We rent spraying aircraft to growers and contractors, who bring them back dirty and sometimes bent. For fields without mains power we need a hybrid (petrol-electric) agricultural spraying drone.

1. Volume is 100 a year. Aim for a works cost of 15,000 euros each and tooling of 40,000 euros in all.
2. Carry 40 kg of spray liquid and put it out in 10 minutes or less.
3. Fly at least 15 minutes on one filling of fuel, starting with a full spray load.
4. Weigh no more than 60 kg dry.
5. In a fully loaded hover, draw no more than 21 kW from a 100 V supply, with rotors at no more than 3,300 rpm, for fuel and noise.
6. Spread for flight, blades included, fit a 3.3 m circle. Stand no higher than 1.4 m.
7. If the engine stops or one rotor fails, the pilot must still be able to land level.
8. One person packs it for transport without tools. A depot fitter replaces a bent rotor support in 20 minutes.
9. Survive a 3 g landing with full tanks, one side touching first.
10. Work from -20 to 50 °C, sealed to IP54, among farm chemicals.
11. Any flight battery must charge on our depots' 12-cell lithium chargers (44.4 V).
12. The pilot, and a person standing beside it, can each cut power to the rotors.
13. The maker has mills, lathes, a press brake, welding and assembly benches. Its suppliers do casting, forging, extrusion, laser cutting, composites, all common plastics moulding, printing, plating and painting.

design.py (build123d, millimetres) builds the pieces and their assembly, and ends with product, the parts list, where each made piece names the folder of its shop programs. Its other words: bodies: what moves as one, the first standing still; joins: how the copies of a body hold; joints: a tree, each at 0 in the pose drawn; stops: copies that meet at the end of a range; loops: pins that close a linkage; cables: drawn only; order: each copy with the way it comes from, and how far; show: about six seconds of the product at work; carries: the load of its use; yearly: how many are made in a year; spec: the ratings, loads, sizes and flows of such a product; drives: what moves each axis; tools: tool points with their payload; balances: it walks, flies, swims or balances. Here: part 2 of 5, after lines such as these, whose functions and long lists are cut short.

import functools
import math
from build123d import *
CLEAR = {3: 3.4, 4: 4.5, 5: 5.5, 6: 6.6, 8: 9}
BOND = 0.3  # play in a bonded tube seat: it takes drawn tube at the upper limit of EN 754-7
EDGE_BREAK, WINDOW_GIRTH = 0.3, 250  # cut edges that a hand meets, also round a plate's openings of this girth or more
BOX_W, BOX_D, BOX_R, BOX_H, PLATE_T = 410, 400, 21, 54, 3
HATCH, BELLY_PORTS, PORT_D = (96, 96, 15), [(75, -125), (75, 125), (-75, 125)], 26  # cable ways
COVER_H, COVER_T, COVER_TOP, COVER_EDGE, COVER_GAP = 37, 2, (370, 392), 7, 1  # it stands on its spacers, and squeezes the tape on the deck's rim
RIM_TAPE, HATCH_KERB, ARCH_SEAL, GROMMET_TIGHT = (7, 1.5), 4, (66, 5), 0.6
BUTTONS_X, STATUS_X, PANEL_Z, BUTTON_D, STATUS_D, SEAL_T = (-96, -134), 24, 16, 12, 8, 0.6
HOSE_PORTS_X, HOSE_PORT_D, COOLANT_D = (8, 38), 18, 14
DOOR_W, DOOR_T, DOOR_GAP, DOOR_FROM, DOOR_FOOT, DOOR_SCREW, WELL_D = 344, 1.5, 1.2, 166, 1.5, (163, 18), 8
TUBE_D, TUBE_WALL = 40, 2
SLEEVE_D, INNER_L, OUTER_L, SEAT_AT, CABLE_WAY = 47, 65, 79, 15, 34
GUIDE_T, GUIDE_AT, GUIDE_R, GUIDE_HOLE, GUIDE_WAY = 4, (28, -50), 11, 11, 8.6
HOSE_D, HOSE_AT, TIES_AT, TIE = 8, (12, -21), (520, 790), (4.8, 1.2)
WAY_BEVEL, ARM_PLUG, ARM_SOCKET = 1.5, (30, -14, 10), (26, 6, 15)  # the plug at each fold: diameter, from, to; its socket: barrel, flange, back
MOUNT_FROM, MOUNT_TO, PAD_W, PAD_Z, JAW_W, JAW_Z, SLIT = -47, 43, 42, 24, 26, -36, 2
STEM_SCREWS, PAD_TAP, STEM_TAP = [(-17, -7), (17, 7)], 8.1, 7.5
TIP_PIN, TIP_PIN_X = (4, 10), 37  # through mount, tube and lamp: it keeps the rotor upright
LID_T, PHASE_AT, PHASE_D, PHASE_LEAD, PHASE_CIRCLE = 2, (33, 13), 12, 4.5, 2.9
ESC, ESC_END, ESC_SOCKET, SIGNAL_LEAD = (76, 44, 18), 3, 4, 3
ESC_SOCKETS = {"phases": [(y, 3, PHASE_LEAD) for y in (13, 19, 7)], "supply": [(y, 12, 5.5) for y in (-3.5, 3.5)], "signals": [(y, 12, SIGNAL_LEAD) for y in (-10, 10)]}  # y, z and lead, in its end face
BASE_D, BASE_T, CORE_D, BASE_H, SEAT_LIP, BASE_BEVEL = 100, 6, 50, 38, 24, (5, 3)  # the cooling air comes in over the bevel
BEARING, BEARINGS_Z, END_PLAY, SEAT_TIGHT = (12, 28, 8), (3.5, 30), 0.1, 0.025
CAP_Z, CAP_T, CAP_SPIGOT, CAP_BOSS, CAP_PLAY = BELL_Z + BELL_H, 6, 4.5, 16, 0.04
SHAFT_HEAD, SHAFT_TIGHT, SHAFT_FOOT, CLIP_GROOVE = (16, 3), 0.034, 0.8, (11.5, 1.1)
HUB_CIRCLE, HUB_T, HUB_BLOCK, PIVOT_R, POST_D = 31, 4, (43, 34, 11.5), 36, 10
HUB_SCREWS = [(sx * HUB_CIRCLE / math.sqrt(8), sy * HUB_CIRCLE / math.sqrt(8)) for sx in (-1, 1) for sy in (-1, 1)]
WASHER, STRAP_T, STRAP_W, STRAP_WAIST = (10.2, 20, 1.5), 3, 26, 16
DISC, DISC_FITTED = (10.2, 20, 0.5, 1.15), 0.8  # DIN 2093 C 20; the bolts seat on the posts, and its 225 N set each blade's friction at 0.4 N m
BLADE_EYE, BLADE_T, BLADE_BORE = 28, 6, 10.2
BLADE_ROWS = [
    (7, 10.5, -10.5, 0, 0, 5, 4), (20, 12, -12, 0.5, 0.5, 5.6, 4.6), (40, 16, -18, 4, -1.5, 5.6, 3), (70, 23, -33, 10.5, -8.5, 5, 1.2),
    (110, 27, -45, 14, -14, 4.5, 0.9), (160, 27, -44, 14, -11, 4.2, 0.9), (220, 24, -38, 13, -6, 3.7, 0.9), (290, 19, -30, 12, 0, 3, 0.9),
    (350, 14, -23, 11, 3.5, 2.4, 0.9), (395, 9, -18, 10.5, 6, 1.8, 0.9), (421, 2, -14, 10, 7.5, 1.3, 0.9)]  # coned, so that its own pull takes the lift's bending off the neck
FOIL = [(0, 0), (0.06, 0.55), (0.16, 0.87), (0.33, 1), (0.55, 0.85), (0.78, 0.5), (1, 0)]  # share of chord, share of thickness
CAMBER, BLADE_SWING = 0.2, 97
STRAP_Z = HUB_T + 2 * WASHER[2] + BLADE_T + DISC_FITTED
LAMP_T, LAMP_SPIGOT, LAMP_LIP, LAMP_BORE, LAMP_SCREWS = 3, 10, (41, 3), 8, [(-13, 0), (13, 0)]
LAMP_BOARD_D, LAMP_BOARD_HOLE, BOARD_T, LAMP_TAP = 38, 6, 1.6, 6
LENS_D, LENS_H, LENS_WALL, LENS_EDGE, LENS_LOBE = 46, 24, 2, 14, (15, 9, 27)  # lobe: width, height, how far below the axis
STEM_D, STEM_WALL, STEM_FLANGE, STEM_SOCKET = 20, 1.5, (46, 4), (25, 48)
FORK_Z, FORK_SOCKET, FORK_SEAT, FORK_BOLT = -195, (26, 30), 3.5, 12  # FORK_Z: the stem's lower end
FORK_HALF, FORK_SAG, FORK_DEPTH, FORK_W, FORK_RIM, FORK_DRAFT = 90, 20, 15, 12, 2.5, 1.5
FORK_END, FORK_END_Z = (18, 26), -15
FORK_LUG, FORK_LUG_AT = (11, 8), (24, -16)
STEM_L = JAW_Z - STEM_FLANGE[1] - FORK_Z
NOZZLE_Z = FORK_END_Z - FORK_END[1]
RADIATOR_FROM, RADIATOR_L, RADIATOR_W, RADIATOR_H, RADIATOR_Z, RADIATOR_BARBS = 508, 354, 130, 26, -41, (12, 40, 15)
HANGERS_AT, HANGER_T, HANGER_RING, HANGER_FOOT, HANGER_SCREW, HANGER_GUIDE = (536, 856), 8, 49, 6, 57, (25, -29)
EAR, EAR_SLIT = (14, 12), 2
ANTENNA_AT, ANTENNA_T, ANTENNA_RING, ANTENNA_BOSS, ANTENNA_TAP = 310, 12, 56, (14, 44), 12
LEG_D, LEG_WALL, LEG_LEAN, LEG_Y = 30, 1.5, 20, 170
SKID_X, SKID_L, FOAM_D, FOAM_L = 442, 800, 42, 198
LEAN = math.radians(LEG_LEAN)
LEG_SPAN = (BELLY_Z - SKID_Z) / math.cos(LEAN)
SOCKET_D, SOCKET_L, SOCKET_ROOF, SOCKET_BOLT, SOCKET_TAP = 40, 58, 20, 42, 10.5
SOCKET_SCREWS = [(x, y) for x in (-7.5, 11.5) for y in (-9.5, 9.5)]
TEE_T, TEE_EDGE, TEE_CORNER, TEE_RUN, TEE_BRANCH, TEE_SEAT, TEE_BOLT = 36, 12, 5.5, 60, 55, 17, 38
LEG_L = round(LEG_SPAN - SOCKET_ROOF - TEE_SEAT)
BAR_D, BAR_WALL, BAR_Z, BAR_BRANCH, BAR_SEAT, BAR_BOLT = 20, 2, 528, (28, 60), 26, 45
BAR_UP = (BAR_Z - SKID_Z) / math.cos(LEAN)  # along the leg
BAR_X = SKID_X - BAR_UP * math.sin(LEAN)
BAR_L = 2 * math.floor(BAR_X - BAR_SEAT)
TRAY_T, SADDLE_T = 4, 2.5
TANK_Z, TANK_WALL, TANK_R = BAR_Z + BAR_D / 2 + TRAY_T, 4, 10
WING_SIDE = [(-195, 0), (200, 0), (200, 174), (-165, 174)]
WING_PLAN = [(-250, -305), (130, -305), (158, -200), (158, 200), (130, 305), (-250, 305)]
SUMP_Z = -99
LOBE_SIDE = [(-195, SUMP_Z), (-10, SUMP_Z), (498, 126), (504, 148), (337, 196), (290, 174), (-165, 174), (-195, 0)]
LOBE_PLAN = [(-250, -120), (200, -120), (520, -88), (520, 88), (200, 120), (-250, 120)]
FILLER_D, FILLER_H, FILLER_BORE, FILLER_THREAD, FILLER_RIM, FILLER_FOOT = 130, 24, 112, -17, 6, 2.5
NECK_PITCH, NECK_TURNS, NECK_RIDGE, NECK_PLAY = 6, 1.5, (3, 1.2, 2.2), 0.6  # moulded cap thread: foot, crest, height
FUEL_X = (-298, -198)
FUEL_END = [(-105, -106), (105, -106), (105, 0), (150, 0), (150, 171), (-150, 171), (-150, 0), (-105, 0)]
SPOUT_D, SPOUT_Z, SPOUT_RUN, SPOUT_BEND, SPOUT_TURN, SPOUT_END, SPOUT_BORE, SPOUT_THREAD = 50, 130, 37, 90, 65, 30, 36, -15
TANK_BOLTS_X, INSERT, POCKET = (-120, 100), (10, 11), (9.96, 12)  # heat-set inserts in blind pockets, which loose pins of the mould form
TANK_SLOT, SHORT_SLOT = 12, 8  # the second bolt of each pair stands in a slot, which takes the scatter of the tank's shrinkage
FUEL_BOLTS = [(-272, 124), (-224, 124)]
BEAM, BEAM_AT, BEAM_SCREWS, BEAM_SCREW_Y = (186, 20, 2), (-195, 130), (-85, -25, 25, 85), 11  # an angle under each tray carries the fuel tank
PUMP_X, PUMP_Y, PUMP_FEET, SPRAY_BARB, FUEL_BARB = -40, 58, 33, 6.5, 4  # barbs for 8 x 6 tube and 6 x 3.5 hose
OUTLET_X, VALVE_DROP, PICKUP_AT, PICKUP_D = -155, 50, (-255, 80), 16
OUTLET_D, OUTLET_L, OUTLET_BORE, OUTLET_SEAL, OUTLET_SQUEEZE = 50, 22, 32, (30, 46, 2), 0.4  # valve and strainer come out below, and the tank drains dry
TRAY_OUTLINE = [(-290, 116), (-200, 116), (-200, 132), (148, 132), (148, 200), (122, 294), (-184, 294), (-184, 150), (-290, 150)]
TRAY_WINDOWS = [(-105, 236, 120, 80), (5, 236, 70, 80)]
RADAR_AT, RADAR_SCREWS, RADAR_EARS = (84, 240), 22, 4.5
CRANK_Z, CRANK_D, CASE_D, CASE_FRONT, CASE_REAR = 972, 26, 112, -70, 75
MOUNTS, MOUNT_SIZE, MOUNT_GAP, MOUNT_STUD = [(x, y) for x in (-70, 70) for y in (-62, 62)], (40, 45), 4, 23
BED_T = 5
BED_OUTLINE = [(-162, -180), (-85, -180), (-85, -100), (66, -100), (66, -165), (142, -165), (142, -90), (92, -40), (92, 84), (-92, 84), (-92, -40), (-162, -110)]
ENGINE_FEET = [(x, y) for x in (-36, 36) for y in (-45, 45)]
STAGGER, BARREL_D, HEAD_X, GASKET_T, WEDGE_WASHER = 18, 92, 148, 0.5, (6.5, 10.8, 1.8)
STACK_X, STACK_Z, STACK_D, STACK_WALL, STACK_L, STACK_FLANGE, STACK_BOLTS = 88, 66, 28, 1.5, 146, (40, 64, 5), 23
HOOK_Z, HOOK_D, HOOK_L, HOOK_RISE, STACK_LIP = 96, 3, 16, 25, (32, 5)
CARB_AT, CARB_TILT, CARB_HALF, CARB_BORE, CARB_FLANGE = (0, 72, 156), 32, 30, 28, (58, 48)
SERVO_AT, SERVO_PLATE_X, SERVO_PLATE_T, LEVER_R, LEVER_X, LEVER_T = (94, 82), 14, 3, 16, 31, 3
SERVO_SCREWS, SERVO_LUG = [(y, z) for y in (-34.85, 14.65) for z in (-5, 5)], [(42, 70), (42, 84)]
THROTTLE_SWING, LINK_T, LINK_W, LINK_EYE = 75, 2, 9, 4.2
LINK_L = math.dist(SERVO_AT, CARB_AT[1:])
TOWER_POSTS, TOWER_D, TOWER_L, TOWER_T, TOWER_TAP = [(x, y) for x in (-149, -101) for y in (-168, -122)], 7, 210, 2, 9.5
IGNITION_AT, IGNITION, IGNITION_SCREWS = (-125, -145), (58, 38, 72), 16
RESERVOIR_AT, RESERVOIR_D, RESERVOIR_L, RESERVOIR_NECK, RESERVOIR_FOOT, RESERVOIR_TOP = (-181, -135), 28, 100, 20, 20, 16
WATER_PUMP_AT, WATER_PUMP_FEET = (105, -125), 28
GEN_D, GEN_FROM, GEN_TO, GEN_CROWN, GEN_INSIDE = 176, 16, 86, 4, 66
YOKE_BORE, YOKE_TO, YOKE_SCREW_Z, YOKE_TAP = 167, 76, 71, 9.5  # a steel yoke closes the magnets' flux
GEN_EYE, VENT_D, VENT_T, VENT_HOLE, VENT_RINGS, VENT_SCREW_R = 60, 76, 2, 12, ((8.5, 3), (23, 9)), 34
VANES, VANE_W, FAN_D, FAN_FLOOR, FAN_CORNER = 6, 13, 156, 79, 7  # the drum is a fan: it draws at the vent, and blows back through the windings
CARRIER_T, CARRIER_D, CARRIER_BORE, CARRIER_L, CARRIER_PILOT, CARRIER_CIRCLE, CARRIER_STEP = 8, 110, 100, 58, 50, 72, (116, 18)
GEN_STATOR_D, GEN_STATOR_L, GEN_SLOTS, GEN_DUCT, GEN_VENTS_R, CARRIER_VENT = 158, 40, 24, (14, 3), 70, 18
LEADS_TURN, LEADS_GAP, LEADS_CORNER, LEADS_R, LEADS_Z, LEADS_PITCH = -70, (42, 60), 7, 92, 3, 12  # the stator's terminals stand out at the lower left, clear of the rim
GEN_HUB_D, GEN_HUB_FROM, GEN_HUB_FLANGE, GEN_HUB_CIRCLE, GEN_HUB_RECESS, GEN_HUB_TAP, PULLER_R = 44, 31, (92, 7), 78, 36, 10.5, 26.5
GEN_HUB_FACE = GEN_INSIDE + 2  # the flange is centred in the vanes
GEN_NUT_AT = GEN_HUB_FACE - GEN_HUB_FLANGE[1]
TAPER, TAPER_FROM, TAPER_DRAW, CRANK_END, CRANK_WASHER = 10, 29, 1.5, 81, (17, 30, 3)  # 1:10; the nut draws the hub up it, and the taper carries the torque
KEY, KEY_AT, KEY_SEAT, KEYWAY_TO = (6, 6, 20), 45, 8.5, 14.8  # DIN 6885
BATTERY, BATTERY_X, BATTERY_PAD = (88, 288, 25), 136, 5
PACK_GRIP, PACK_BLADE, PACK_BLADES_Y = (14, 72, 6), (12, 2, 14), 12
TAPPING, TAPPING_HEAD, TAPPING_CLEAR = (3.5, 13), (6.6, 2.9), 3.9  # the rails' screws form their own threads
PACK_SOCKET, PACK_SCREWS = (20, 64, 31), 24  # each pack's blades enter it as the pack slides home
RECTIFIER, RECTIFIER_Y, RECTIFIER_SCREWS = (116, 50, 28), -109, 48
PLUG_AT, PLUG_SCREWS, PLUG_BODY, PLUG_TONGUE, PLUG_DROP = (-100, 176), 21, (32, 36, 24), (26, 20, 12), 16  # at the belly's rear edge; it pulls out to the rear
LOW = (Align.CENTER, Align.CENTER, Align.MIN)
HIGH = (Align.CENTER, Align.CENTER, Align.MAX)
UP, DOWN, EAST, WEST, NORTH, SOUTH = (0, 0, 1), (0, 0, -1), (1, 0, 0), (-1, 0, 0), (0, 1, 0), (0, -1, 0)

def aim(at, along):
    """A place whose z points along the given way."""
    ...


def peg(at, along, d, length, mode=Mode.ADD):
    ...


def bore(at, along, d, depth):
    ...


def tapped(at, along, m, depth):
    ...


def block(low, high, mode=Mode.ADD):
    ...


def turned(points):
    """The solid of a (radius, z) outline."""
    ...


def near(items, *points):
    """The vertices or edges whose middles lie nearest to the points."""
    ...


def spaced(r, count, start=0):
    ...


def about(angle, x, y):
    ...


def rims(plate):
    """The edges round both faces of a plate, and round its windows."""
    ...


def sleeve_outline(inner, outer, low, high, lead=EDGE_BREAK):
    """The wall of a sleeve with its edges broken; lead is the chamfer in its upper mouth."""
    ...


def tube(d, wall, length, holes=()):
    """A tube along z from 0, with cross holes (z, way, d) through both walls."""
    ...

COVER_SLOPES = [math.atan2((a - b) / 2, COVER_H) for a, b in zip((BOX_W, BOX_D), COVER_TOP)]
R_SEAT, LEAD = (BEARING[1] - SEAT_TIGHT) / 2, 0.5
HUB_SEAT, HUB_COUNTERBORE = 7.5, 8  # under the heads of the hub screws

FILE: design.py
def make_propeller_hub():
    with BuildPart() as hub:
        with BuildSketch():
            SlotCenterToCenter(2 * PIVOT_R, HUB_BLOCK[1])
        extrude(amount=HUB_T)
        with BuildSketch():
            RectangleRounded(*HUB_BLOCK[:2], 2)
        extrude(amount=HUB_BLOCK[2])
        for s in (-1, 1):
            peg((s * PIVOT_R, 0, 0), UP, POST_D, STRAP_Z)
            bore((s * PIVOT_R, 0, 0), UP, 5, STRAP_Z)
        bore((0, 0, 0), UP, SHAFT_HEAD[0], STRAP_Z)
        for x, y in HUB_SCREWS:
            bore((x, y, 0), UP, CLEAR[4], STRAP_Z)
            bore((x, y, HUB_SEAT), UP, HUB_COUNTERBORE, STRAP_Z)
    return hub.part


def make_hub_cover():
    with BuildPart() as cover:
        with BuildSketch() as outline:
            Rectangle(2 * PIVOT_R, STRAP_WAIST)
            with GridLocations(2 * PIVOT_R, 0, 2, 1):
                Circle(STRAP_W / 2)
            fillet(outline.vertices().filter_by(lambda v: abs(v.X) < PIVOT_R and abs(v.Y) > 1), 12)
            with GridLocations(2 * PIVOT_R, 0, 2, 1):
                Circle(CLEAR[5] / 2, mode=Mode.SUBTRACT)
        extrude(amount=STRAP_T)
    return cover.part


def blade(hand):
    """Hand 1 leads toward +y."""
    with BuildPart() as piece:
        for span, y0, y1, z0, z1, thick, land in BLADE_ROWS:
            camber = CAMBER * thick if z0 != z1 else 0
            back, face = [[(hand * (y0 + (y1 - y0) * f), z0 + (z1 - z0) * f + camber * h + s * (land + (thick - land) * h) / 2) for f, h in FOIL] for s in (1, -1)]
            with BuildSketch(Plane.YZ.offset(span)):
                with BuildLine():
                    Spline(*back)
                    Line(back[-1], face[-1])
                    Spline(*face)
                    Line(face[0], back[0])
                make_face()
        loft()
        Cylinder(BLADE_EYE / 2, BLADE_T, rotation=(0, 0, 135))
        bore((0, 0, -BLADE_T), UP, BLADE_BORE, 2 * BLADE_T)
    return piece.part


def make_blade_ccw():
    return blade(1)


def make_blade_cw():
    return blade(-1)


# ================================================================ lamp; z runs outward from the tube's end
R_PLUG = (TUBE_D - BOND) / 2 - TUBE_WALL
LAMP_OUTLINE = [
    (LAMP_BORE / 2, -LAMP_SPIGOT), (R_PLUG - 1, -LAMP_SPIGOT), (R_PLUG, 1 - LAMP_SPIGOT), (R_PLUG, 0), (SLEEVE_D / 2, 0), (SLEEVE_D / 2, LAMP_T),
    (LAMP_LIP[0] / 2, LAMP_T), (LAMP_LIP[0] / 2, LAMP_T + LAMP_LIP[1] - LEAD), (LAMP_LIP[0] / 2 - LEAD, LAMP_T + LAMP_LIP[1]), (LAMP_BORE / 2, LAMP_T + LAMP_LIP[1])]
LAMP_FACE = LAMP_T + LAMP_LIP[1]


def make_lamp_body():
    blank = turned(LAMP_OUTLINE)
    with BuildPart() as body:
        add(blank)
        for x, y in LAMP_SCREWS:
            tapped((x, y, LAMP_FACE), DOWN, 3, LAMP_TAP)
        bore((-TUBE_D, 0, TIP_PIN_X - MOUNT_TO), EAST, TIP_PIN[0], 2 * TUBE_D)
    return body.part


def make_lamp_board():
    with BuildPart() as board:
        with BuildSketch():
            Circle(LAMP_BOARD_D / 2)
            Circle(LAMP_BOARD_HOLE / 2, mode=Mode.SUBTRACT)
            with Locations(*LAMP_SCREWS):
                Circle(1.6, mode=Mode.SUBTRACT)
        extrude(amount=BOARD_T)
    return board.part


def lens_dome(inset=0.0):
    with BuildPart() as dome:
        Cone(LENS_D / 2 - inset, LENS_D / 2 - inset - 1, LENS_H - inset, align=LOW)
        fillet(dome.faces().sort_by(Axis.Z)[-1].edges(), LENS_EDGE - inset)
    return dome.part


def lens_lobe(inset=0.0):
    """The lobe that throws light downward."""
    with BuildPart() as lobe:
        with BuildSketch():
            with Locations((0, -LENS_LOBE[2] / 2)):
                SlotCenterToCenter(LENS_LOBE[2], LENS_LOBE[0] - 2 * inset, rotation=90)
        extrude(amount=LENS_LOBE[1] - inset, taper=3)
        fillet(lobe.faces().sort_by(Axis.Z)[-1].edges(), 4 - inset)
    return lobe.part


def make_lens():
    lobe, lobe_room, dome, room = lens_lobe(), lens_lobe(LENS_WALL), lens_dome(), lens_dome(LENS_WALL)
    with BuildPart() as pocket:
        add(lobe_room)
        Cone(LENS_D / 2 + 0.1, LENS_D / 2 + 0.6, LENS_H, align=LOW, mode=Mode.SUBTRACT)
    with BuildPart() as lens:
        add([lobe, dome])
        add(pocket.part, mode=Mode.SUBTRACT)
        add(room, mode=Mode.SUBTRACT)
    return lens.part


# ================================================================ nozzle forks
R_STEM = (STEM_D + BOND) / 2
STEM_SOCKET_OUTLINE = [  # z runs down from the motor mount
    (R_STEM - 3, 0), (STEM_FLANGE[0] / 2, 0), (STEM_FLANGE[0] / 2, STEM_FLANGE[1]), (STEM_SOCKET[0] / 2, STEM_FLANGE[1]), (STEM_SOCKET[0] / 2, STEM_SOCKET[1] - LEAD),
    (STEM_SOCKET[0] / 2 - LEAD, STEM_SOCKET[1]), (R_STEM + LEAD, STEM_SOCKET[1]), (R_STEM, STEM_SOCKET[1] - LEAD), (R_STEM, STEM_FLANGE[1]), (R_STEM - 3, STEM_FLANGE[1])]


def make_stem_socket():
    blank = turned(STEM_SOCKET_OUTLINE)
    with BuildPart() as socket:
        add(blank)
        for x, y in STEM_SCREWS:
            bore((x, -y, 0), UP, CLEAR[4], STEM_FLANGE[1])
    return socket.part


STEM_HOLES = [(FORK_BOLT, NORTH, CLEAR[3])]


def make_stem():
    return tube(STEM_D, STEM_WALL, STEM_L, STEM_HOLES)


def fork_arch(inset, half):
    """The arch between two concentric arcs, seen along y."""
    radius = (FORK_HALF**2 + FORK_SAG**2) / (2 * FORK_SAG)
    with BuildSketch() as arch:
        with Locations((0, 2 - radius)):
            Circle(radius - inset)
            Circle(radius - FORK_DEPTH + inset, mode=Mode.SUBTRACT)
        Rectangle(2 * half, radius, mode=Mode.INTERSECT)
    return arch.sketch


def fork_rib(inset, y0, y1, half):
    """The arch from y0 to y1, drafted; inset is its inset at y0 and at y1."""
    return loft([Plane.XZ.offset(-y) * fork_arch(i, half) for i, y in zip(inset, (y0, y1))], ruled=True)


def make_fork():
    """z = 0 is the stem's lower end; an I-section arch carries a boss for each nozzle."""
    draft = FORK_W / 2 * math.tan(math.radians(FORK_DRAFT))
    halves = [fork_rib((0, draft), 0, s * FORK_W / 2, FORK_HALF) for s in (-1, 1)]
    pockets = [fork_rib((FORK_RIM + draft, FORK_RIM), s * FORK_RIM / 2, s * FORK_W / 2, FORK_HALF) for s in (-1, 1)]
    r, high, seat = FORK_SOCKET[0] / 2, FORK_SOCKET[1], R_STEM
    socket = turned([(0, -FORK_SEAT - 0.5), (r, -FORK_SEAT), (r, high - 0.4), (seat, high), (0, high)])
    with BuildPart() as fork:
        add(halves)
        add(pockets, mode=Mode.SUBTRACT)
        add(socket)
        bore((0, 0, 0), UP, 2 * seat, high)
        bore((0, -FORK_SOCKET[0], FORK_BOLT), NORTH, CLEAR[3], 2 * FORK_SOCKET[0])
        for s in (-1, 1):
            peg((s * FORK_HALF, 0, FORK_END_Z), DOWN, *FORK_END)
            bore((s * FORK_HALF, 0, 0), DOWN, 12, -NOZZLE_Z)
            lug = Vector(s * FORK_LUG_AT[0], 0, FORK_LUG_AT[1])
            with Locations(aim(lug, NORTH), aim(lug, SOUTH)):
                Cone(FORK_LUG[0] / 2, FORK_LUG[0] / 2 - draft, FORK_LUG[1] / 2, align=LOW)
            bore(lug - Vector(0, FORK_W, 0), NORTH, CLEAR[3], 2 * FORK_W)
    return fork.part


# ================================================================ tube clamps cut from plate; the tube runs along z
def make_radiator_hanger():
    foot, ring = RADIATOR_Z + HANGER_FOOT, HANGER_RING / 2
    with BuildPart() as hanger:
        with BuildSketch() as outline:
            Circle(ring)
            Rectangle(EAR[0], ring + EAR[1], align=(Align.CENTER, Align.MIN))
            Polygon((-20, -10), (-46, foot), (46, foot), (20, -10), align=None)
            with Locations((0, RADIATOR_Z)):
                Rectangle(RADIATOR_W, HANGER_FOOT, align=(Align.CENTER, Align.MIN))
            Circle(TUBE_D / 2, mode=Mode.SUBTRACT)
            Rectangle(EAR_SLIT, ring + EAR[1], align=(Align.CENTER, Align.MIN), mode=Mode.SUBTRACT)
            with Locations(*[(s * HANGER_GUIDE[0], HANGER_GUIDE[1]) for s in (-1, 1)]):
                Circle(GUIDE_HOLE / 2, mode=Mode.SUBTRACT)
        extrude(amount=HANGER_T)
        bore((0, ring + EAR[1] / 2, HANGER_T / 2), WEST, CLEAR[4], EAR[0])
        bore((0, ring + EAR[1] / 2, HANGER_T / 2), EAST, 4, EAR[0])
        for s in (-1, 1):
            bore((s * HANGER_SCREW, RADIATOR_Z, HANGER_T / 2), NORTH, CLEAR[4], HANGER_FOOT)
    return hanger.part


def make_antenna_clamp():
    ring = ANTENNA_RING / 2
    with BuildPart() as clamp:
        with BuildSketch():
            Circle(ring)
            Rectangle(*ANTENNA_BOSS, align=(Align.CENTER, Align.MIN))
            Rectangle(EAR[0], ring + EAR[1], align=(Align.CENTER, Align.MAX))
            Circle(SLEEVE_D / 2, mode=Mode.SUBTRACT)
            Rectangle(EAR_SLIT, ring + EAR[1], align=(Align.CENTER, Align.MAX), mode=Mode.SUBTRACT)
        extrude(amount=ANTENNA_T)
        bore((0, -ring - EAR[1] / 2, ANTENNA_T / 2), WEST, CLEAR[4], EAR[0])
        bore((0, -ring - EAR[1] / 2, ANTENNA_T / 2), EAST, 4, EAR[0])
        tapped((0, ANTENNA_BOSS[1], ANTENNA_T / 2), SOUTH, 6, ANTENNA_TAP)
    return clamp.part


# ================================================================ landing gear; z runs up the leg
SOCKET_TOP = Plane((0, 0, 0), x_dir=(math.cos(LEAN), 0, -math.sin(LEAN)), z_dir=(math.sin(LEAN), 0, math.cos(LEAN)))
R_LEG = (LEG_D + BOND) / 2
SOCKET_OUTLINE = [(0, -SOCKET_ROOF), (R_LEG, -SOCKET_ROOF), (R_LEG, LEAD - SOCKET_L), (R_LEG + LEAD, -SOCKET_L), (SOCKET_D / 2 - 1, -SOCKET_L), (SOCKET_D / 2, 1 - SOCKET_L), (SOCKET_D / 2, 8), (0, 8)]


def make_leg_socket():
    blank = turned(SOCKET_OUTLINE)
    with BuildPart() as socket:
        add(blank)
        split(bisect_by=SOCKET_TOP, keep=Keep.BOTTOM)
        for x, y in SOCKET_SCREWS:
            tapped(SOCKET_TOP.from_local_coords((x, y, 0)), -SOCKET_TOP.z_dir, 5, SOCKET_TAP)
        bore((0, -SOCKET_D, -SOCKET_BOLT), NORTH, CLEAR[4], 2 * SOCKET_D)
    return socket.part


LEG_HOLES = [(TEE_BOLT - TEE_SEAT, EAST, CLEAR[4]), (BAR_UP - TEE_SEAT, NORTH, CLEAR[4]), (LEG_SPAN - SOCKET_BOLT - TEE_SEAT, NORTH, CLEAR[4])]
SKID_OUTLINE = sleeve_outline(LEG_D - 2 * LEG_WALL, LEG_D, 0, SKID_L)
SKID_HOLES = [(SKID_L / 2 + s * LEG_Y, EAST, CLEAR[4]) for s in (-1, 1)]
BAR_HOLES = [*[(BAR_L / 2 + s * (BAR_X - BAR_BOLT), NORTH, CLEAR[4]) for s in (-1, 1)], (BAR_L / 2 + TANK_BOLTS_X[0], EAST, CLEAR[5])]
BAR_SLOT_AT = BAR_L / 2 + TANK_BOLTS_X[1]


def make_leg():
    return tube(LEG_D, LEG_WALL, LEG_L, LEG_HOLES)


def make_skid():
    blank = turned(SKID_OUTLINE)
    with BuildPart() as skid:
        add(blank)
        for z, across, d in SKID_HOLES:
            bore(Vector(0, 0, z) - Vector(across) * LEG_D, across, d, 2 * LEG_D)
    return skid.part


def make_crossbar():
    blank = tube(BAR_D, BAR_WALL, BAR_L, BAR_HOLES)
    with BuildPart() as bar:
        add(blank)
        with BuildSketch(Plane.YZ), Locations((0, BAR_SLOT_AT)):
            SlotOverall(TANK_SLOT, CLEAR[5], rotation=90)
        extrude(amount=BAR_D, both=True, mode=Mode.SUBTRACT)
    return bar.part


def tee_outline(angle, width, length):
    """The run lies along x; the branch leaves it at the angle."""
    with BuildSketch() as outline:
        Rectangle(TEE_RUN, TEE_T)
        Rectangle(length, width, rotation=angle, align=(Align.MIN, Align.CENTER))
        fillet(outline.vertices().filter_by(lambda v: abs(v.Y - TEE_T / 2) < 0.01 and abs(v.X) < TEE_RUN / 2 - 0.01), TEE_CORNER)
    return outline.sketch


def tee(angle, width, length, tube_d, seat, bolt):
    way, outline = Vector(*about(angle, 1, 0)), tee_outline(angle, width, length)
    with BuildPart() as piece:
        extrude(outline, amount=TEE_T / 2, both=True)
        flanks = piece.edges().filter_by(lambda e: abs(e.center().Z) > TEE_T / 2 - 0.01 and abs(e.center().X) < TEE_RUN / 2 - 0.01 and e.center().dot(way) < length - 0.01)
        fillet(flanks, TEE_EDGE)
        bore((-TEE_RUN / 2, 0, 0), EAST, LEG_D + BOND, TEE_RUN)
        bore(way * seat, way, tube_d + BOND, length)
        for at in (0, bolt):
            bore(way * at - Vector(0, 0, TEE_T), UP, CLEAR[4], 2 * TEE_T)
    return piece.part


SKID_TEE = (90, TEE_T, TEE_BRANCH, LEG_D, TEE_SEAT, TEE_BOLT)
BAR_TEE = (90 - LEG_LEAN, *BAR_BRANCH, BAR_D, BAR_SEAT, BAR_BOLT)


def make_skid_tee():
    return tee(*SKID_TEE)


def make_crossbar_tee():
    return tee(*BAR_TEE)


# ================================================================ tanks
FILLER_TILT = math.atan2(LOBE_SIDE[4][1] - LOBE_SIDE[3][1], LOBE_SIDE[3][0] - LOBE_SIDE[4][0])
FILLER = Plane(((LOBE_SIDE[3][0] + LOBE_SIDE[4][0]) / 2, 0, (LOBE_SIDE[3][1] + LOBE_SIDE[4][1]) / 2), x_dir=NORTH, z_dir=(math.sin(FILLER_TILT), 0, math.cos(FILLER_TILT))).offset(FILLER_H)
TURN = math.radians(SPOUT_TURN)
SPOUT_WAY = Vector(-math.cos(TURN), 0, math.sin(TURN))
SPOUT = Plane(Vector(FUEL_X[0] - SPOUT_RUN - SPOUT_BEND * math.sin(TURN), 0, SPOUT_Z + SPOUT_BEND * (1 - math.cos(TURN))) + SPOUT_WAY * SPOUT_END, x_dir=NORTH, z_dir=SPOUT_WAY)
FUEL_TOP = FUEL_END[4][1]
DRAIN = Plane((OUTLET_X, 0, SUMP_Z - OUTLET_L), x_dir=NORTH, z_dir=DOWN)
WING_INSERTS = [(x, s * LEG_Y, 0) for s in (-1, 1) for x in TANK_BOLTS_X]
PUMP_INSERTS = [(PUMP_X, s * PUMP_Y + t * PUMP_FEET, SUMP_Z) for s in (-1, 1) for t in (-1, 1)]
FUEL_INSERTS = [(x, s * y, 0) for s in (-1, 1) for x, y in FUEL_BOLTS]


def prism(side, plan):
    with BuildPart() as body:
        with BuildSketch(Plane.XZ):
            Polygon(*side, align=None)
        extrude(amount=BOX_D, both=True)
        with BuildSketch():
            Polygon(*plan, align=None)
        extrude(amount=BOX_D, both=True, mode=Mode.INTERSECT)
    return body.part


def neck_thread(d, start, turns=NECK_TURNS, play=0.0):
    """A right-handed ridge that rises round a neck from the height start."""
    foot, crest, high = NECK_RIDGE
    r, slope = d / 2, (foot - crest) / 2 / high
    half = [(r - 0.5, foot / 2 + 0.5 * slope + play), (r + high + play, crest / 2 + (1 - slope) * play)]
    with BuildPart() as ridge:
        with BuildLine():
            Helix(NECK_PITCH, turns * NECK_PITCH, r, center=(0, 0, start))
        with BuildSketch(Plane.XZ):
            Polygon(*[(x, start - z) for x, z in half], *[(x, start + z) for x, z in half[::-1]], align=None)
        sweep(is_frenet=True)
    return ridge.part


def filler_thread():
    return FILLER.location * neck_thread(FILLER_D, FILLER_THREAD)


def spout_thread():
    return SPOUT.location * neck_thread(SPOUT_D, SPOUT_THREAD)


def drain_thread():
    return DRAIN.location * neck_thread(OUTLET_D, FILLER_THREAD)


@functools.cache
def spray_tank_body():
    wings, lobe = prism(WING_SIDE, WING_PLAN), prism(LOBE_SIDE, LOBE_PLAN)
    with BuildPart() as body:
        add([wings, lobe])
        fillet(body.edges(), TANK_R)
        with BuildSketch(FILLER):
            Circle(FILLER_D / 2)
        extrude(amount=-FILLER_H)
        fillet(near(body.faces(), FILLER.origin)[0].edges(), FILLER_RIM)
        fillet(near(body.faces(), FILLER.offset(-FILLER_H).origin)[0].inner_wires()[0].edges(), FILLER_FOOT)
        peg(DRAIN.origin, UP, OUTLET_D, OUTLET_L)
        fillet(near(body.faces(), DRAIN.origin)[0].edges(), FILLER_RIM)
        fillet(body.faces().filter_by(Plane.XY).sort_by(Axis.Z)[1].inner_wires()[0].edges(), FILLER_FOOT)
    return body.part


@functools.cache
def fuel_tank_body():
    with BuildPart() as body:
        with BuildSketch(Plane.YZ.offset(FUEL_X[0])):
            Polygon(*FUEL_END, align=None)
        extrude(amount=FUEL_X[1] - FUEL_X[0])
        fillet(body.edges(), TANK_R)
        peg((FUEL_X[0], 0, SPOUT_Z), WEST, SPOUT_D, SPOUT_RUN)
        with BuildSketch(Plane.YZ.offset(FUEL_X[0] - SPOUT_RUN)):
            with Locations((0, SPOUT_Z)):
                Circle(SPOUT_D / 2)
        revolve(axis=Axis((FUEL_X[0] - SPOUT_RUN, 0, SPOUT_Z + SPOUT_BEND), NORTH), revolution_arc=SPOUT_TURN)
        peg(SPOUT.origin, -SPOUT_WAY, SPOUT_D, SPOUT_END)
        fillet(near(body.faces(), SPOUT.origin)[0].edges(), TANK_WALL + 0.5)
    return body.part


def insert_pocket():
    """The insert's knurls stand 0.2 proud of it, and melt into its wall"""
    r, deep = POCKET[0] / 2, POCKET[1]
    return turned([(0, 0), (r, 0), (r, deep - 1), (r - 1, deep), (0, deep)])


def tank(body, ridges, inserts, holes=()):
    """The wall closes over each insert, so that no fastening pierces it."""
    room, pocket = offset(body, -TANK_WALL), insert_pocket()
    r, high = INSERT[0] / 2 + TANK_WALL, POCKET[1] + TANK_WALL
    with BuildPart() as boss:
        with BuildSketch(Plane.XZ) as profile:
            Polygon((0, 1), (r + 3, 1), (r + 3, TANK_WALL - 1), (r, TANK_WALL + 0.8), (r, high), (0, high), align=None)
            fillet(near(profile.vertices(), (r, high)), TANK_WALL + 1)
        revolve(axis=Axis.Z)
    with BuildPart() as piece:
        add(body)
        add(room, mode=Mode.SUBTRACT)
        add(ridges)
        with Locations(*inserts):
            add(boss.part)
            add(pocket, mode=Mode.SUBTRACT)
        for at, way, d in holes:
            bore(at, way, d, TANK_WALL + 0.5)
    return piece.part


SPRAY_TANK_HOLES = [(DRAIN.origin, UP, OUTLET_BORE), (FILLER.origin, -FILLER.z_dir, FILLER_BORE)]
FUEL_TANK_HOLES = [((*PICKUP_AT, FUEL_TOP), DOWN, PICKUP_D), (SPOUT.origin, -SPOUT_WAY, SPOUT_BORE)]


def make_spray_tank():
    return tank(spray_tank_body(), [filler_thread(), drain_thread()], WING_INSERTS + PUMP_INSERTS, SPRAY_TANK_HOLES)


def make_fuel_tank():
    return tank(fuel_tank_body(), [spout_thread()], FUEL_INSERTS, FUEL_TANK_HOLES)


BEAM_HOLES = [(BEAM_AT[0] + x, BEAM_AT[1] + BEAM_SCREW_Y) for x in BEAM_SCREWS]
RADAR_HOLES = [(RADAR_AT[0], RADAR_AT[1] + s * RADAR_SCREWS) for s in (-1, 1)]


def make_tank_tray():
    with BuildPart() as tray:
        with BuildSketch() as outline:
            Polygon(*TRAY_OUTLINE, align=None)
            fillet(outline.vertices(), 6)
            for x, y, w, h in TRAY_WINDOWS:
                with Locations((x, y)):
                    RectangleRounded(w, h, 12, mode=Mode.SUBTRACT)
            for (first_bolt, second_bolt), slot in (([(x, LEG_Y) for x in TANK_BOLTS_X], TANK_SLOT), (FUEL_BOLTS[::-1], SHORT_SLOT)):
                with Locations(first_bolt):
                    Circle(CLEAR[5] / 2, mode=Mode.SUBTRACT)
                with Locations(second_bolt):
                    SlotOverall(slot, CLEAR[5], mode=Mode.SUBTRACT)
            with Locations(*RADAR_HOLES, *BEAM_HOLES):
                Circle(2, mode=Mode.SUBTRACT)
        extrude(amount=TRAY_T)
        chamfer(rims(tray), EDGE_BREAK)
    return tray.part


def make_tank_beam():
    length, leg, wall = BEAM
    with BuildPart() as beam:
        with BuildSketch(Plane.YZ):
            Rectangle(leg, wall, align=Align.MIN)
            Rectangle(wall, leg, align=Align.MIN)
        extrude(amount=length / 2, both=True)
        for x in BEAM_SCREWS:
            bore((x, BEAM_SCREW_Y, 0), UP, CLEAR[4], wall)
    return beam.part


# ================================================================ engine bed, exhaust, throttle
WATER_PUMP_HOLES = [(WATER_PUMP_AT[0] + s * WATER_PUMP_FEET, WATER_PUMP_AT[1]) for s in (-1, 1)]


def make_engine_bed():
    with BuildPart() as bed:
        with BuildSketch() as outline:
            Polygon(*BED_OUTLINE, align=None)
            fillet(outline.vertices(), 8)
            RectangleRounded(110, 56, 14, mode=Mode.SUBTRACT)
            for m, places in ((8, MOUNTS), (6, ENGINE_FEET), (4, TOWER_POSTS + WATER_PUMP_HOLES)):
                with Locations(*places):
                    Circle(CLEAR[m] / 2, mode=Mode.SUBTRACT)
        extrude(amount=BED_T)
        chamfer(rims(bed), EDGE_BREAK)
    return bed.part


def make_stack_flange():
    with BuildPart() as flange:
        with BuildSketch():
            RectangleRounded(*STACK_FLANGE[:2], 14)
            Circle(STACK_D / 2 + 0.1, mode=Mode.SUBTRACT)
            with GridLocations(0, 2 * STACK_BOLTS, 1, 2):
                Circle(CLEAR[6] / 2, mode=Mode.SUBTRACT)
        extrude(amount=STACK_FLANGE[2])
    return flange.part


def make_stack():
    return tube(STACK_D, STACK_WALL, STACK_L)


def make_stack_lip():
    return tube(STACK_LIP[0], (STACK_LIP[0] - STACK_D) / 2, STACK_LIP[1])


def make_stack_peg():
    """Takes the spring of a silencer; its foot is mitred to the stack."""
    with BuildPart() as hook:
        peg((0, 0, -HOOK_D), UP, HOOK_D, HOOK_L + HOOK_D)
        split(bisect_by=Plane.XY.rotated((0, -HOOK_RISE, 0)), keep=Keep.TOP)
    return hook.part


def make_tower_post():
    with BuildPart() as post:
        Cylinder(TOWER_D / 2, TOWER_L, align=LOW)
        tapped((0, 0, 0), UP, 4, TOWER_TAP)
        tapped((0, 0, TOWER_L), DOWN, 4, TOWER_TAP)
    return post.part


IGNITION_HOLES = [(IGNITION_AT[0] + s * IGNITION_SCREWS, IGNITION_AT[1]) for s in (-1, 1)]


def make_tower_plate():
    with BuildPart() as plate:
        with BuildSketch() as outline:
            with Locations(IGNITION_AT):
                RectangleRounded(62, 60, 6)
            with Locations((RESERVOIR_AT[0] + 15, RESERVOIR_AT[1])):
                SlotCenterToCenter(30, 36)
            with Locations(*TOWER_POSTS, *IGNITION_HOLES):
                Circle(CLEAR[4] / 2, mode=Mode.SUBTRACT)
            with Locations(RESERVOIR_AT):
                Circle(RESERVOIR_NECK / 2 + 0.25, mode=Mode.SUBTRACT)
        extrude(amount=TOWER_T)
    return plate.part


SERVO_HOLES = [(SERVO_AT[0] + y, SERVO_AT[1] + z) for y, z in SERVO_SCREWS]


def make_servo_plate():
    with BuildPart() as plate:
        with BuildSketch():
            with Locations((SERVO_AT[0] - 19, SERVO_AT[1] - 1)):
                RectangleRounded(82, 36, 5)
            with Locations((SERVO_AT[0] - 10.1, SERVO_AT[1])):
                Rectangle(41, 20.6, mode=Mode.SUBTRACT)  # window for a standard servo
            with Locations(*SERVO_LUG):
                Circle(CLEAR[4] / 2, mode=Mode.SUBTRACT)
            with Locations(*SERVO_HOLES):
                Circle(1.5, mode=Mode.SUBTRACT)
        extrude(amount=SERVO_PLATE_T)
    return plate.part


def make_throttle_link():
    with BuildPart() as link:
        with BuildSketch():
            with Locations((LINK_L / 2, 0)):
                SlotCenterToCenter(LINK_L, LINK_W)
            with Locations((0, 0), (LINK_L, 0)):
                Circle(LINK_EYE / 2, mode=Mode.SUBTRACT)
        extrude(amount=LINK_T)
    return link.part


# ================================================================ generator; z runs forward from the crankcase
CARRIER_OUTLINE = [
    (CARRIER_PILOT / 2 + LEAD, 0), (GEN_D / 2, 0), (GEN_D / 2, CARRIER_T), (CARRIER_STEP[0] / 2, CARRIER_T), (CARRIER_STEP[0] / 2, CARRIER_STEP[1]), (CARRIER_D / 2 - 0.03, CARRIER_STEP[1]),
    (CARRIER_D / 2 - 0.03, CARRIER_L - 1), (CARRIER_D / 2 - 1, CARRIER_L), (CARRIER_BORE / 2, CARRIER_L), (CARRIER_BORE / 2, CARRIER_T), (CARRIER_PILOT / 2, CARRIER_T), (CARRIER_PILOT / 2, LEAD)]
CARRIER_SCREWS = spaced(CARRIER_CIRCLE / 2, 4, 45)
CARRIER_VENTS = spaced(GEN_VENTS_R, 12, LEADS_TURN - 90)[2:-1]

R_SPIGOT, R_RECESS = (YOKE_BORE - CAP_PLAY) / 2, GEN_HUB_FLANGE[0] / 2
GEN_OUTLINE = [
    (R_RECESS + LEAD, GEN_INSIDE), (R_SPIGOT - LEAD, GEN_INSIDE), (R_SPIGOT, GEN_INSIDE + LEAD), (R_SPIGOT, YOKE_TO), (GEN_D / 2, YOKE_TO), (GEN_D / 2, GEN_TO - GEN_CROWN - 2),
    (GEN_D / 2 - 2, GEN_TO - GEN_CROWN), (VENT_D / 2 + 3, GEN_TO), (VENT_D / 2 + 0.2, GEN_TO), (VENT_D / 2 + 0.2, GEN_TO - VENT_T), (GEN_EYE / 2, GEN_TO - VENT_T), (GEN_EYE / 2, GEN_HUB_FACE),
    (R_RECESS, GEN_HUB_FACE), (R_RECESS, GEN_INSIDE + LEAD)]
YOKE_OUTLINE = sleeve_outline(YOKE_BORE, GEN_D, GEN_FROM, YOKE_TO, LEAD)


def on_taper(z):
    return CRANK_D / 2 - (z - TAPER_FROM) / (2 * TAPER), z


GEN_HUB_OUTLINE = [
    (on_taper(GEN_HUB_FROM)[0] + LEAD, GEN_HUB_FROM), (GEN_HUB_D / 2, GEN_HUB_FROM), (GEN_HUB_D / 2, GEN_NUT_AT - 1), (GEN_HUB_D / 2 + 1, GEN_NUT_AT), (R_RECESS - 0.02, GEN_NUT_AT),
    (R_RECESS - 0.02, GEN_HUB_FACE - LEAD), (R_RECESS - LEAD, GEN_HUB_FACE), (GEN_HUB_RECESS / 2, GEN_HUB_FACE), (GEN_HUB_RECESS / 2, GEN_NUT_AT), on_taper(GEN_NUT_AT), on_taper(GEN_HUB_FROM + LEAD)]
GEN_HUB_SCREWS, PULLER_HOLES, VENT_SCREWS = spaced(GEN_HUB_CIRCLE / 2, VANES), spaced(PULLER_R, 2, 90), spaced(VENT_SCREW_R, 3, 30)
YOKE_SCREWS = [(Vector(x, y, YOKE_SCREW_Z), Vector(-x, -y, 0).normalized()) for x, y in spaced(GEN_D / 2, VANES)]


def make_stator_carrier():
    blank = turned(CARRIER_OUTLINE)
    with BuildPart() as carrier:
        add(blank)
        for d, places in ((CLEAR[6], CARRIER_SCREWS), (CARRIER_VENT, CARRIER_VENTS)):
            for x, y in places:
                bore((x, y, 0), UP, d, CARRIER_T)
        with BuildSketch():  # the stator's terminals stand in this gap
            with Locations(Rot(0, 0, LEADS_TURN) * Pos(0, -LEADS_GAP[1])):
                RectangleRounded(LEADS_GAP[0], GEN_D / 2, LEADS_CORNER, align=(Align.CENTER, Align.MAX))
        extrude(amount=CARRIER_T, mode=Mode.SUBTRACT)
    return carrier.part


def fan_ways():
    """The room between the vanes, and the eye that feeds it."""
    with BuildSketch() as ways:
        Circle(FAN_D / 2)
        with PolarLocations(GEN_EYE / 2 - 3, VANES):
            Rectangle(FAN_D / 2, VANE_W, align=(Align.MIN, Align.CENTER), mode=Mode.SUBTRACT)
        fillet(ways.vertices().filter_by(lambda v: v.center().length > GEN_EYE), FAN_CORNER)
    return ways.sketch


def make_generator_drum():
    blank, ways = turned(GEN_OUTLINE), Plane.XY.offset(GEN_INSIDE) * fan_ways()
    with BuildPart() as drum:
        add(blank)
        extrude(ways, amount=FAN_FLOOR - GEN_INSIDE, dir=UP, mode=Mode.SUBTRACT)
        for x, y in GEN_HUB_SCREWS:
            tapped((x, y, GEN_HUB_FACE), UP, 6, GEN_HUB_TAP)
        for x, y in VENT_SCREWS:
            bore((x, y, GEN_TO), DOWN, 3, GEN_TO - FAN_FLOOR)
        for at, inward in YOKE_SCREWS:
            tapped(at + inward * (GEN_D / 2 - R_SPIGOT), inward, 5, YOKE_TAP)
    return drum.part


def make_generator_yoke():
    blank = turned(YOKE_OUTLINE)
    with BuildPart() as yoke:
        add(blank)
        for at, inward in YOKE_SCREWS:
            bore(at, inward, CLEAR[5], GEN_D - YOKE_BORE)
    return yoke.part


def make_generator_hub():
    blank = turned(GEN_HUB_OUTLINE)
    with BuildPart() as hub:
        add(blank)
        block((0, -KEY[0] / 2, GEN_HUB_FROM), (KEYWAY_TO, KEY[0] / 2, GEN_NUT_AT), Mode.SUBTRACT)
        for d, places in ((CLEAR[6], GEN_HUB_SCREWS), (6, PULLER_HOLES)):
            for x, y in places:
                bore((x, y, GEN_NUT_AT), UP, d, GEN_HUB_FLANGE[1])
    return hub.part


def make_generator_vent():
    with BuildPart() as vent:
        with BuildSketch():
            Circle(VENT_D / 2)
            for r, count in VENT_RINGS:
                with PolarLocations(r, count, start_angle=10):
                    Circle(VENT_HOLE / 2, mode=Mode.SUBTRACT)
            with Locations(*VENT_SCREWS):
                Circle(CLEAR[3] / 2, mode=Mode.SUBTRACT)
        extrude(amount=VENT_T)
    return vent.part


# ================================================================ standard parts
CAP_HEADS = {3: (5.5, 3, 2.5), 4: (7, 4, 3), 5: (8.5, 5, 4), 6: (10, 6, 5), 8: (13, 8, 6)}  # ISO 4762: across, high, key
BUTTON_HEADS = {3: (5.7, 1.65, 2), 4: (7.6, 2.2, 2.5), 5: (9.5, 2.75, 3), 6: (10.5, 3.3, 4), 8: (14, 4.4, 5)}  # ISO 7380
NUTS = {3: (5.5, 4), 4: (7, 5), 6: (10, 7), 8: (13, 9.2), 16: (24, 14.8)}  # across flats, high


@functools.cache
def screw(standard, m, length):
    d, high, key = (CAP_HEADS if standard == "ISO4762" else BUTTON_HEADS)[m]
    crown = [(d / 2, 0.9 * high), (d / 2 - 0.1 * high, high)] if standard == "ISO4762" else [(d / 2, 0.3 * high), (0.4 * d, 0.72 * high), (0.65 * key, high)]
    blank = turned([(0, -length), (0.38 * m, -length), (m / 2, 0.12 * m - length), (m / 2, 0), (d / 2, 0), *crown, (0, high)])
    with BuildPart() as piece:
        add(blank)
        with BuildSketch(Plane.XY.offset(high)):
            RegularPolygon(key / 2, 6, major_radius=False)
        extrude(amount=-0.55 * high, mode=Mode.SUBTRACT)
    return piece.part


def make_tapping_screw():
    (d, length), (head, high) = TAPPING, TAPPING_HEAD
    return turned([(0, -length), (0.1 * d, -length), (d / 2, 0.8 * d - length), (d / 2, 0), (head / 2, 0), (head / 2, 0.55 * high), (head / 3, high), (0, high)])


@functools.cache
def nut(m):
    flats, high = NUTS[m]
    with BuildPart() as piece:
        with BuildSketch():
            RegularPolygon(flats / 2, 6, major_radius=False)
        extrude(amount=high if m > 8 else 0.75 * high)
        Cylinder(0.47 * flats, high, align=LOW)
        bore((0, 0, 0), UP, m, high)
    return piece.part


def ring(inner, outer, high):
    return turned([(inner / 2, 0), (outer / 2, 0), (outer / 2, high), (inner / 2, high)])


def standoff(m, flats, length, stud=0):
    with BuildPart() as piece:
        with BuildSketch():
            RegularPolygon(flats / 2, 6, major_radius=False)
        extrude(amount=length)
        bore((0, 0, length), DOWN, m, min(length, 12))
        if stud:
            peg((0, 0, 0), DOWN, m, stud)
        else:
            bore((0, 0, 0), UP, m, min(length, 12))
    return piece.part


def make_rivet():
    grip = (SLEEVE_D - TUBE_D) / 2 + TUBE_WALL + 0.2
    return turned([(0, 1.7), (2.7, 1.4), (4.2, 0.6), (4.2, 0), (2, 0), (2, -grip), (2.9, -grip - 1.6), (2.1, -grip - 4), (0, -grip - 4)])


def grommet(hole, wall, way, lip):
    """z = 0 is the upper face of the wall that it lines."""
    r = hole / 2
    return turned([(way / 2, 1.5), (r + 2, 1.5), (r + 2, 0), (r, 0), (r, -wall), (r + lip, -wall), (r - 0.5, -wall - 2), (way / 2, -wall - 2)])


def make_hose_tie():
    """Round the arm tube and the hose on its +x side."""
    with BuildPart() as tie:
        with BuildSketch():
            for grow, mode in ((TIE[1], Mode.ADD), (0, Mode.SUBTRACT)):
                with BuildLine(mode=Mode.PRIVATE) as bundle:
                    CenterArc((0, 0), TUBE_D / 2 + grow, 0, 360)
                    CenterArc(HOSE_AT, HOSE_D / 2 + grow, 0, 360)
                make_hull(bundle.edges(), mode=mode)
        extrude(amount=TIE[0] / 2, both=True)
    return tie.part


def make_saddle_washer():
    """Under a round tube whose lowest line is z = 0."""
    with BuildPart() as washer:
        peg((0, 0, -SADDLE_T), UP, 16, 2 * SADDLE_T + 1)
        bore((-BAR_D, 0, BAR_D / 2), EAST, BAR_D + 0.04, 2 * BAR_D)
        bore((0, 0, -SADDLE_T), UP, CLEAR[5], BAR_D)
    return washer.part


def make_well_nut():
    """z = 0 is the wall's outer face."""
    return turned([(2, DOOR_GAP), (5.5, DOOR_GAP), (5.5, 0), (WELL_D / 2, 0), (WELL_D / 2, -COVER_T), (WELL_D / 2 + 1, -COVER_T - 2), (WELL_D / 2, -COVER_T - 4), (WELL_D / 2, -13), (2, -13)])


def spring_pin(d, length):
    """ISO 8752, as driven in: it runs from z = 0 down."""
    with BuildPart() as pin:
        Cylinder(d / 2, length, align=HIGH)
        chamfer(pin.edges().filter_by(GeomType.CIRCLE), d / 10)
        Cylinder(0.3 * d, length, align=HIGH, mode=Mode.SUBTRACT)
        block((-0.06 * d, -d, -length), (0.06 * d, 0, 0), Mode.SUBTRACT)
    return pin.part


def dowel(d, length):
    return turned([(0, 0), (d / 2 - 0.5, 0), (d / 2, 0.5), (d / 2, length - 0.5), (d / 2 - 0.5, length), (0, length)])


def make_disc_spring():
    """Drawn free; its inner edge stands on z = 0."""
    inner, outer, thick, high = DISC
    return turned([(inner / 2, 0), (outer / 2, high - thick), (outer / 2, high), (inner / 2, thick)])


def lead_seal(hole, wall, leads):
    """A closed grommet with a hole for each lead (x, y, diameter)."""
    blank = grommet(hole, wall, 0, 0.5)
    with BuildPart() as seal:
        add(blank)
        for x, y, d in leads:
            bore((x, y, 2), DOWN, d, wall + 5)
    return seal.part


def make_phase_seal():
    """z = 0 is the lid's underside; it reaches up through the motor's foot."""
    with BuildPart() as seal:
        peg((0, 0, 0), UP, PHASE_D, LID_T + BASE_T)
        peg((0, 0, 0), DOWN, PHASE_D + 3, 1)
        for x, y in spaced(PHASE_CIRCLE, 3):
            bore((x, y, -1), UP, PHASE_LEAD, LID_T + BASE_T + 1)
    return seal.part


def make_mount_boot():
    """z = 0 is the cover's top; its thin cone lets the mount sway."""
    r, out = MOUNT_SIZE[0] / 2, MOUNT_SIZE[0] / 2 + MOUNT_GAP
    return turned([(out, 0), (out + 4, 0), (out + 4, 1), (out + 0.5, 1), (r + 1, 5), (r + 1, 7), (r - 0.2, 7), (r - 0.2, 4.6)])


def make_rim_tape():
    wide, high = RIM_TAPE
    with BuildPart() as tape:
        with BuildSketch():
            RectangleRounded(BOX_W, BOX_D, BOX_R)
            RectangleRounded(BOX_W - 2 * wide, BOX_D - 2 * wide, BOX_R - wide, mode=Mode.SUBTRACT)
        extrude(amount=high)
    return tape.part


def make_hatch_kerb():
    """An edge trim round the hatch; z = 0 is the deck's top."""
    w, d, r = HATCH
    with BuildPart() as kerb:
        for low, high, reach in ((0, HATCH_KERB, 4), (-PLATE_T, 0, 0), (-PLATE_T - 1.5, -PLATE_T, 1.5)):
            with BuildSketch(Plane.XY.offset(low)):
                RectangleRounded(w + 2 * reach, d + 2 * reach, r + reach)
                RectangleRounded(w - 3, d - 3, r - 1.5, mode=Mode.SUBTRACT)
            extrude(amount=high - low)
    return kerb.part


def make_circlip():
    """DIN 471, 12 x 1."""
    inner = CLIP_GROOVE[0] / 2
    with BuildPart() as clip:
        with BuildSketch():
            with Locations((0, 0.36)):
                Circle(inner + 1.44)
            with Locations((-3.35, -3.45), (3.35, -3.45)):
                Rectangle(3.4, inner + 3.3, align=(Align.CENTER, Align.MAX))
            Circle(inner + 3.3, mode=Mode.INTERSECT)
            Circle(inner, mode=Mode.SUBTRACT)
            Rectangle(3.3, 3 * inner, align=(Align.CENTER, Align.MAX), mode=Mode.SUBTRACT)
            with Locations((-3.35, -6.5), (3.35, -6.5)):
                Circle(0.85, mode=Mode.SUBTRACT)
        extrude(amount=1)
    return clip.part


def make_outer_ring():
    bore_d, outer, width = BEARING
    return turned([(8.65, 0.3), (11.7, 0.3), (11.7, 0), (outer / 2, 0), (outer / 2, width), (11.7, width), (11.7, width - 0.3), (8.65, width - 0.3)])


def make_key():
    with BuildPart() as key:
        with BuildSketch():
            SlotOverall(KEY[2], KEY[0] - 0.04)
        extrude(amount=KEY[1])
    return key.part


def make_shoulder_screw():
    return turned([(0, -LEVER_T), (1.5, -LEVER_T), (1.5, 0), (2, 0), (2, LINK_T + 0.4), (3.5, LINK_T + 0.4), (3.5, LINK_T + 2.4), (0, LINK_T + 2.4)])


# ================================================================ bought units
def wound_stator(inner, outer, length, slots, overhang):
    """A laminated core; its coils stand out at both ends."""
    with BuildPart() as stator:
        with BuildSketch():
            Circle(outer / 2)
            Circle(inner / 2, mode=Mode.SUBTRACT)
            with PolarLocations(outer / 2, slots):
                Rectangle(5, 2, mode=Mode.SUBTRACT)
        extrude(amount=length)
        with BuildSketch(Plane.XY.offset(-overhang)):
            Circle(outer / 2 - 3)
            Circle(inner / 2 + 5, mode=Mode.SUBTRACT)
        extrude(amount=length + 2 * overhang)
    return stator.part


def magnet_ring(inner, outer, length, poles):
    with BuildPart() as magnets:
        with BuildSketch():
            Circle(outer / 2 - 0.05)
            Circle(inner / 2, mode=Mode.SUBTRACT)
            with PolarLocations(inner / 2, poles):
                Rectangle((outer - inner) * 0.6, 1, mode=Mode.SUBTRACT)
        extrude(amount=length)
    return magnets.part


def make_generator_stator():
    core, z = wound_stator(CARRIER_D, GEN_STATOR_D, GEN_STATOR_L, GEN_SLOTS, 6), LEADS_Z - CARRIER_STEP[1]
    with BuildPart() as stator:
        add(core)
        with PolarLocations(GEN_STATOR_D / 2 - 11, GEN_SLOTS):  # air ways between the coils
            Box(*GEN_DUCT, 4 * GEN_STATOR_L, mode=Mode.SUBTRACT)
        with Locations(Rot(0, 0, LEADS_TURN) * Pos(0, -LEADS_GAP[1] - 1, z)):  # the potted lead-out
            Box(LEADS_GAP[0] - 8, LEADS_R - LEADS_GAP[1] - 1, 12, align=(Align.CENTER, Align.MAX, Align.CENTER))
            Box(LEADS_GAP[0] - 8, 10, 11, align=(Align.CENTER, Align.MAX, Align.MIN))
    return stator.part


def cased(size, holes=(), m=4, depth=8, radius=4, ribs=0):
    """A potted or boxed unit that stands on z = 0, with tapped holes in its floor."""
    with BuildPart() as unit:
        with BuildSketch():
            RectangleRounded(size[0], size[1], radius)
        extrude(amount=size[2])
        if ribs:
            with Locations((0, 0, size[2])), GridLocations(size[0] / (ribs + 2), 0, ribs, 1):
                Box(2.5, size[1] - 12, 3, align=HIGH, mode=Mode.SUBTRACT)
        for x, y in holes:
            bore((x, y, 0), UP, m, depth)
    return unit.part


def pair(x, y):
    return [(-x, -y), (x, y)]


def barb(at, along, d=10, length=18):
    peg(at, along, d, length)
    bore(Vector(at) + Vector(along).normalized() * length, -Vector(along), max(d - 3, 0.7 * d), length - 4)


def make_rectifier():
    case = cased(RECTIFIER, pair(RECTIFIER_SCREWS, 0))
    with BuildPart() as unit:
        add(case)
        for x in HOSE_PORTS_X:
            barb((x, -RECTIFIER[1] / 2, PANEL_Z), SOUTH)
    return unit.part


def make_rotor_controller():
    """z = 0 is its underside, and x = 0 the rotor's shaft; all its leads plug into its end."""
    case = cased(ESC)
    with BuildPart() as unit:
        add(Pos(ESC_END - ESC[0] / 2, 0, 0) * case)
        for y, z, d in sum(ESC_SOCKETS.values(), []):
            bore((ESC_END, y, z), WEST, d + 0.4, ESC_SOCKET)
    return unit.part


def make_arm_socket():
    """In the stub's end, which is x = 0; a rib keys the plug."""
    barrel, flange, back = ARM_SOCKET
    with BuildPart() as socket:
        peg((0, 0, 0), WEST, TUBE_D - 2 * TUBE_WALL - BOND, flange)
        peg((0, 0, 0), WEST, barrel - 2, back)
        peg((0, 0, 0), EAST, barrel, 12)
        block((0, -1.5, 0), (12, 1.5, barrel / 2 + 0.8))
    return socket.part


def make_arm_plug():
    """It stays on the stub while the arm folds, and then stands free to be pulled."""
    d, start, end = ARM_PLUG
    with BuildPart() as plug:
        peg((start, 0, 0), EAST, d, end - start)
        chamfer(plug.faces().sort_by(Axis.X)[-1].edges(), 3)
        bore((start, 0, 0), EAST, ARM_SOCKET[0] - 0.04, 11)
        block((start, -1.6, 0), (start + 11, 1.6, ARM_SOCKET[0] / 2 + 0.9), Mode.SUBTRACT)
    return plug.part


def make_battery():
    """Its blades point to -x; its grip lies against the door's foam."""
    (w, _, high), (reach, wide, thick), case = BATTERY, PACK_GRIP, cased(BATTERY)
    with BuildPart() as pack:
        add(case)
        with Locations(*[(-w / 2, s * PACK_BLADES_Y, high / 2) for s in (-1, 1)]):
            Box(*PACK_BLADE, align=(Align.MAX, Align.CENTER, Align.CENTER))
        with BuildSketch(Plane.XZ):
            Polygon((w / 2, 1), *[(BOX_W / 2 - BATTERY_X - (BATTERY_PAD + z) * math.tan(COVER_SLOPES[0]), z) for z in (1, 1 + thick)], (w / 2, 1 + thick), align=None)
        extrude(amount=wide / 2 + thick, both=True)
        block((w / 2, -wide / 2, 0), (w / 2 + reach, wide / 2, high), Mode.SUBTRACT)
    return pack.part


def make_pack_socket():
    case = cased(PACK_SOCKET, pair(0, PACK_SCREWS), radius=2)
    with BuildPart() as socket:
        add(case)
        with Locations(*[(PACK_SOCKET[0] / 2, s * PACK_BLADES_Y, BATTERY_PAD + BATTERY[2] / 2) for s in (-1, 1)]):
            Box(PACK_BLADE[0] + 1, PACK_BLADE[1], PACK_BLADE[2] + 2, align=(Align.MAX, Align.CENTER, Align.CENTER), mode=Mode.SUBTRACT)
    return socket.part


def make_loop_socket():
    """Hangs from z = 0; its mouth looks to +y."""
    with BuildPart() as socket:
        Box(2 * PLUG_SCREWS + 10, PLUG_BODY[1], 8, align=HIGH)
        Box(*PLUG_BODY, align=HIGH)
        with Locations((0, PLUG_BODY[1] / 2, -PLUG_DROP)):
            Box(*PLUG_TONGUE, align=(Align.CENTER, Align.MAX, Align.CENTER), mode=Mode.SUBTRACT)
        for x, y in pair(PLUG_SCREWS, 0):
            bore((x, y, 0), DOWN, 4, 8)
    return socket.part


def make_loop_plug():
    """y = 0 is the socket's mouth; a finger pulls it by its ring."""
    with BuildPart() as plug:
        Box(PLUG_TONGUE[0] - 0.1, PLUG_TONGUE[1] - 1, PLUG_TONGUE[2] - 0.1, align=(Align.CENTER, Align.MAX, Align.CENTER))
        Box(PLUG_BODY[0], 14, 16, align=(Align.CENTER, Align.MIN, Align.CENTER))
        with BuildSketch():
            with Locations((0, 28)):
                Circle(17)
                Circle(12, mode=Mode.SUBTRACT)
        extrude(amount=3, both=True)
    return plug.part


def panel_part(d, back):
    """A button or lamp with a threaded barrel; z = 0 is the panel's face."""
    return turned([(0, -back), (d / 2 - 1, -back), (d / 2 - 1, -10), (d / 2, -10), (d / 2, 0), (d / 2 + 1.5, 0), (d / 2 + 1.5, 1.2), (d / 2 - 1, 2), (d / 2 - 2, 3), (0, 3.2)])


def panel_nut(d, wall=1.2, high=2.5):
    with BuildPart() as piece:
        with BuildSketch():
            RegularPolygon(d / 2 + wall, 6, major_radius=False)
            Circle(d / 2, mode=Mode.SUBTRACT)
        extrude(amount=high)
    return piece.part


def make_engine_mount():
    d, high = MOUNT_SIZE
    return turned([(4, 0), (d / 2, 0), (d / 2, high), (4, high), (4, high + MOUNT_STUD - 1), (3, high + MOUNT_STUD), (0, high + MOUNT_STUD), (0, 9), (4, 9)])


CARB_WAY = Vector(0, math.cos(math.radians(CARB_TILT)), math.sin(math.radians(CARB_TILT)))
CARB = Plane(CARB_AT, x_dir=WEST, z_dir=CARB_WAY)  # z toward the filter, y up
INTAKE = CARB.offset(-CARB_HALF - GASKET_T)
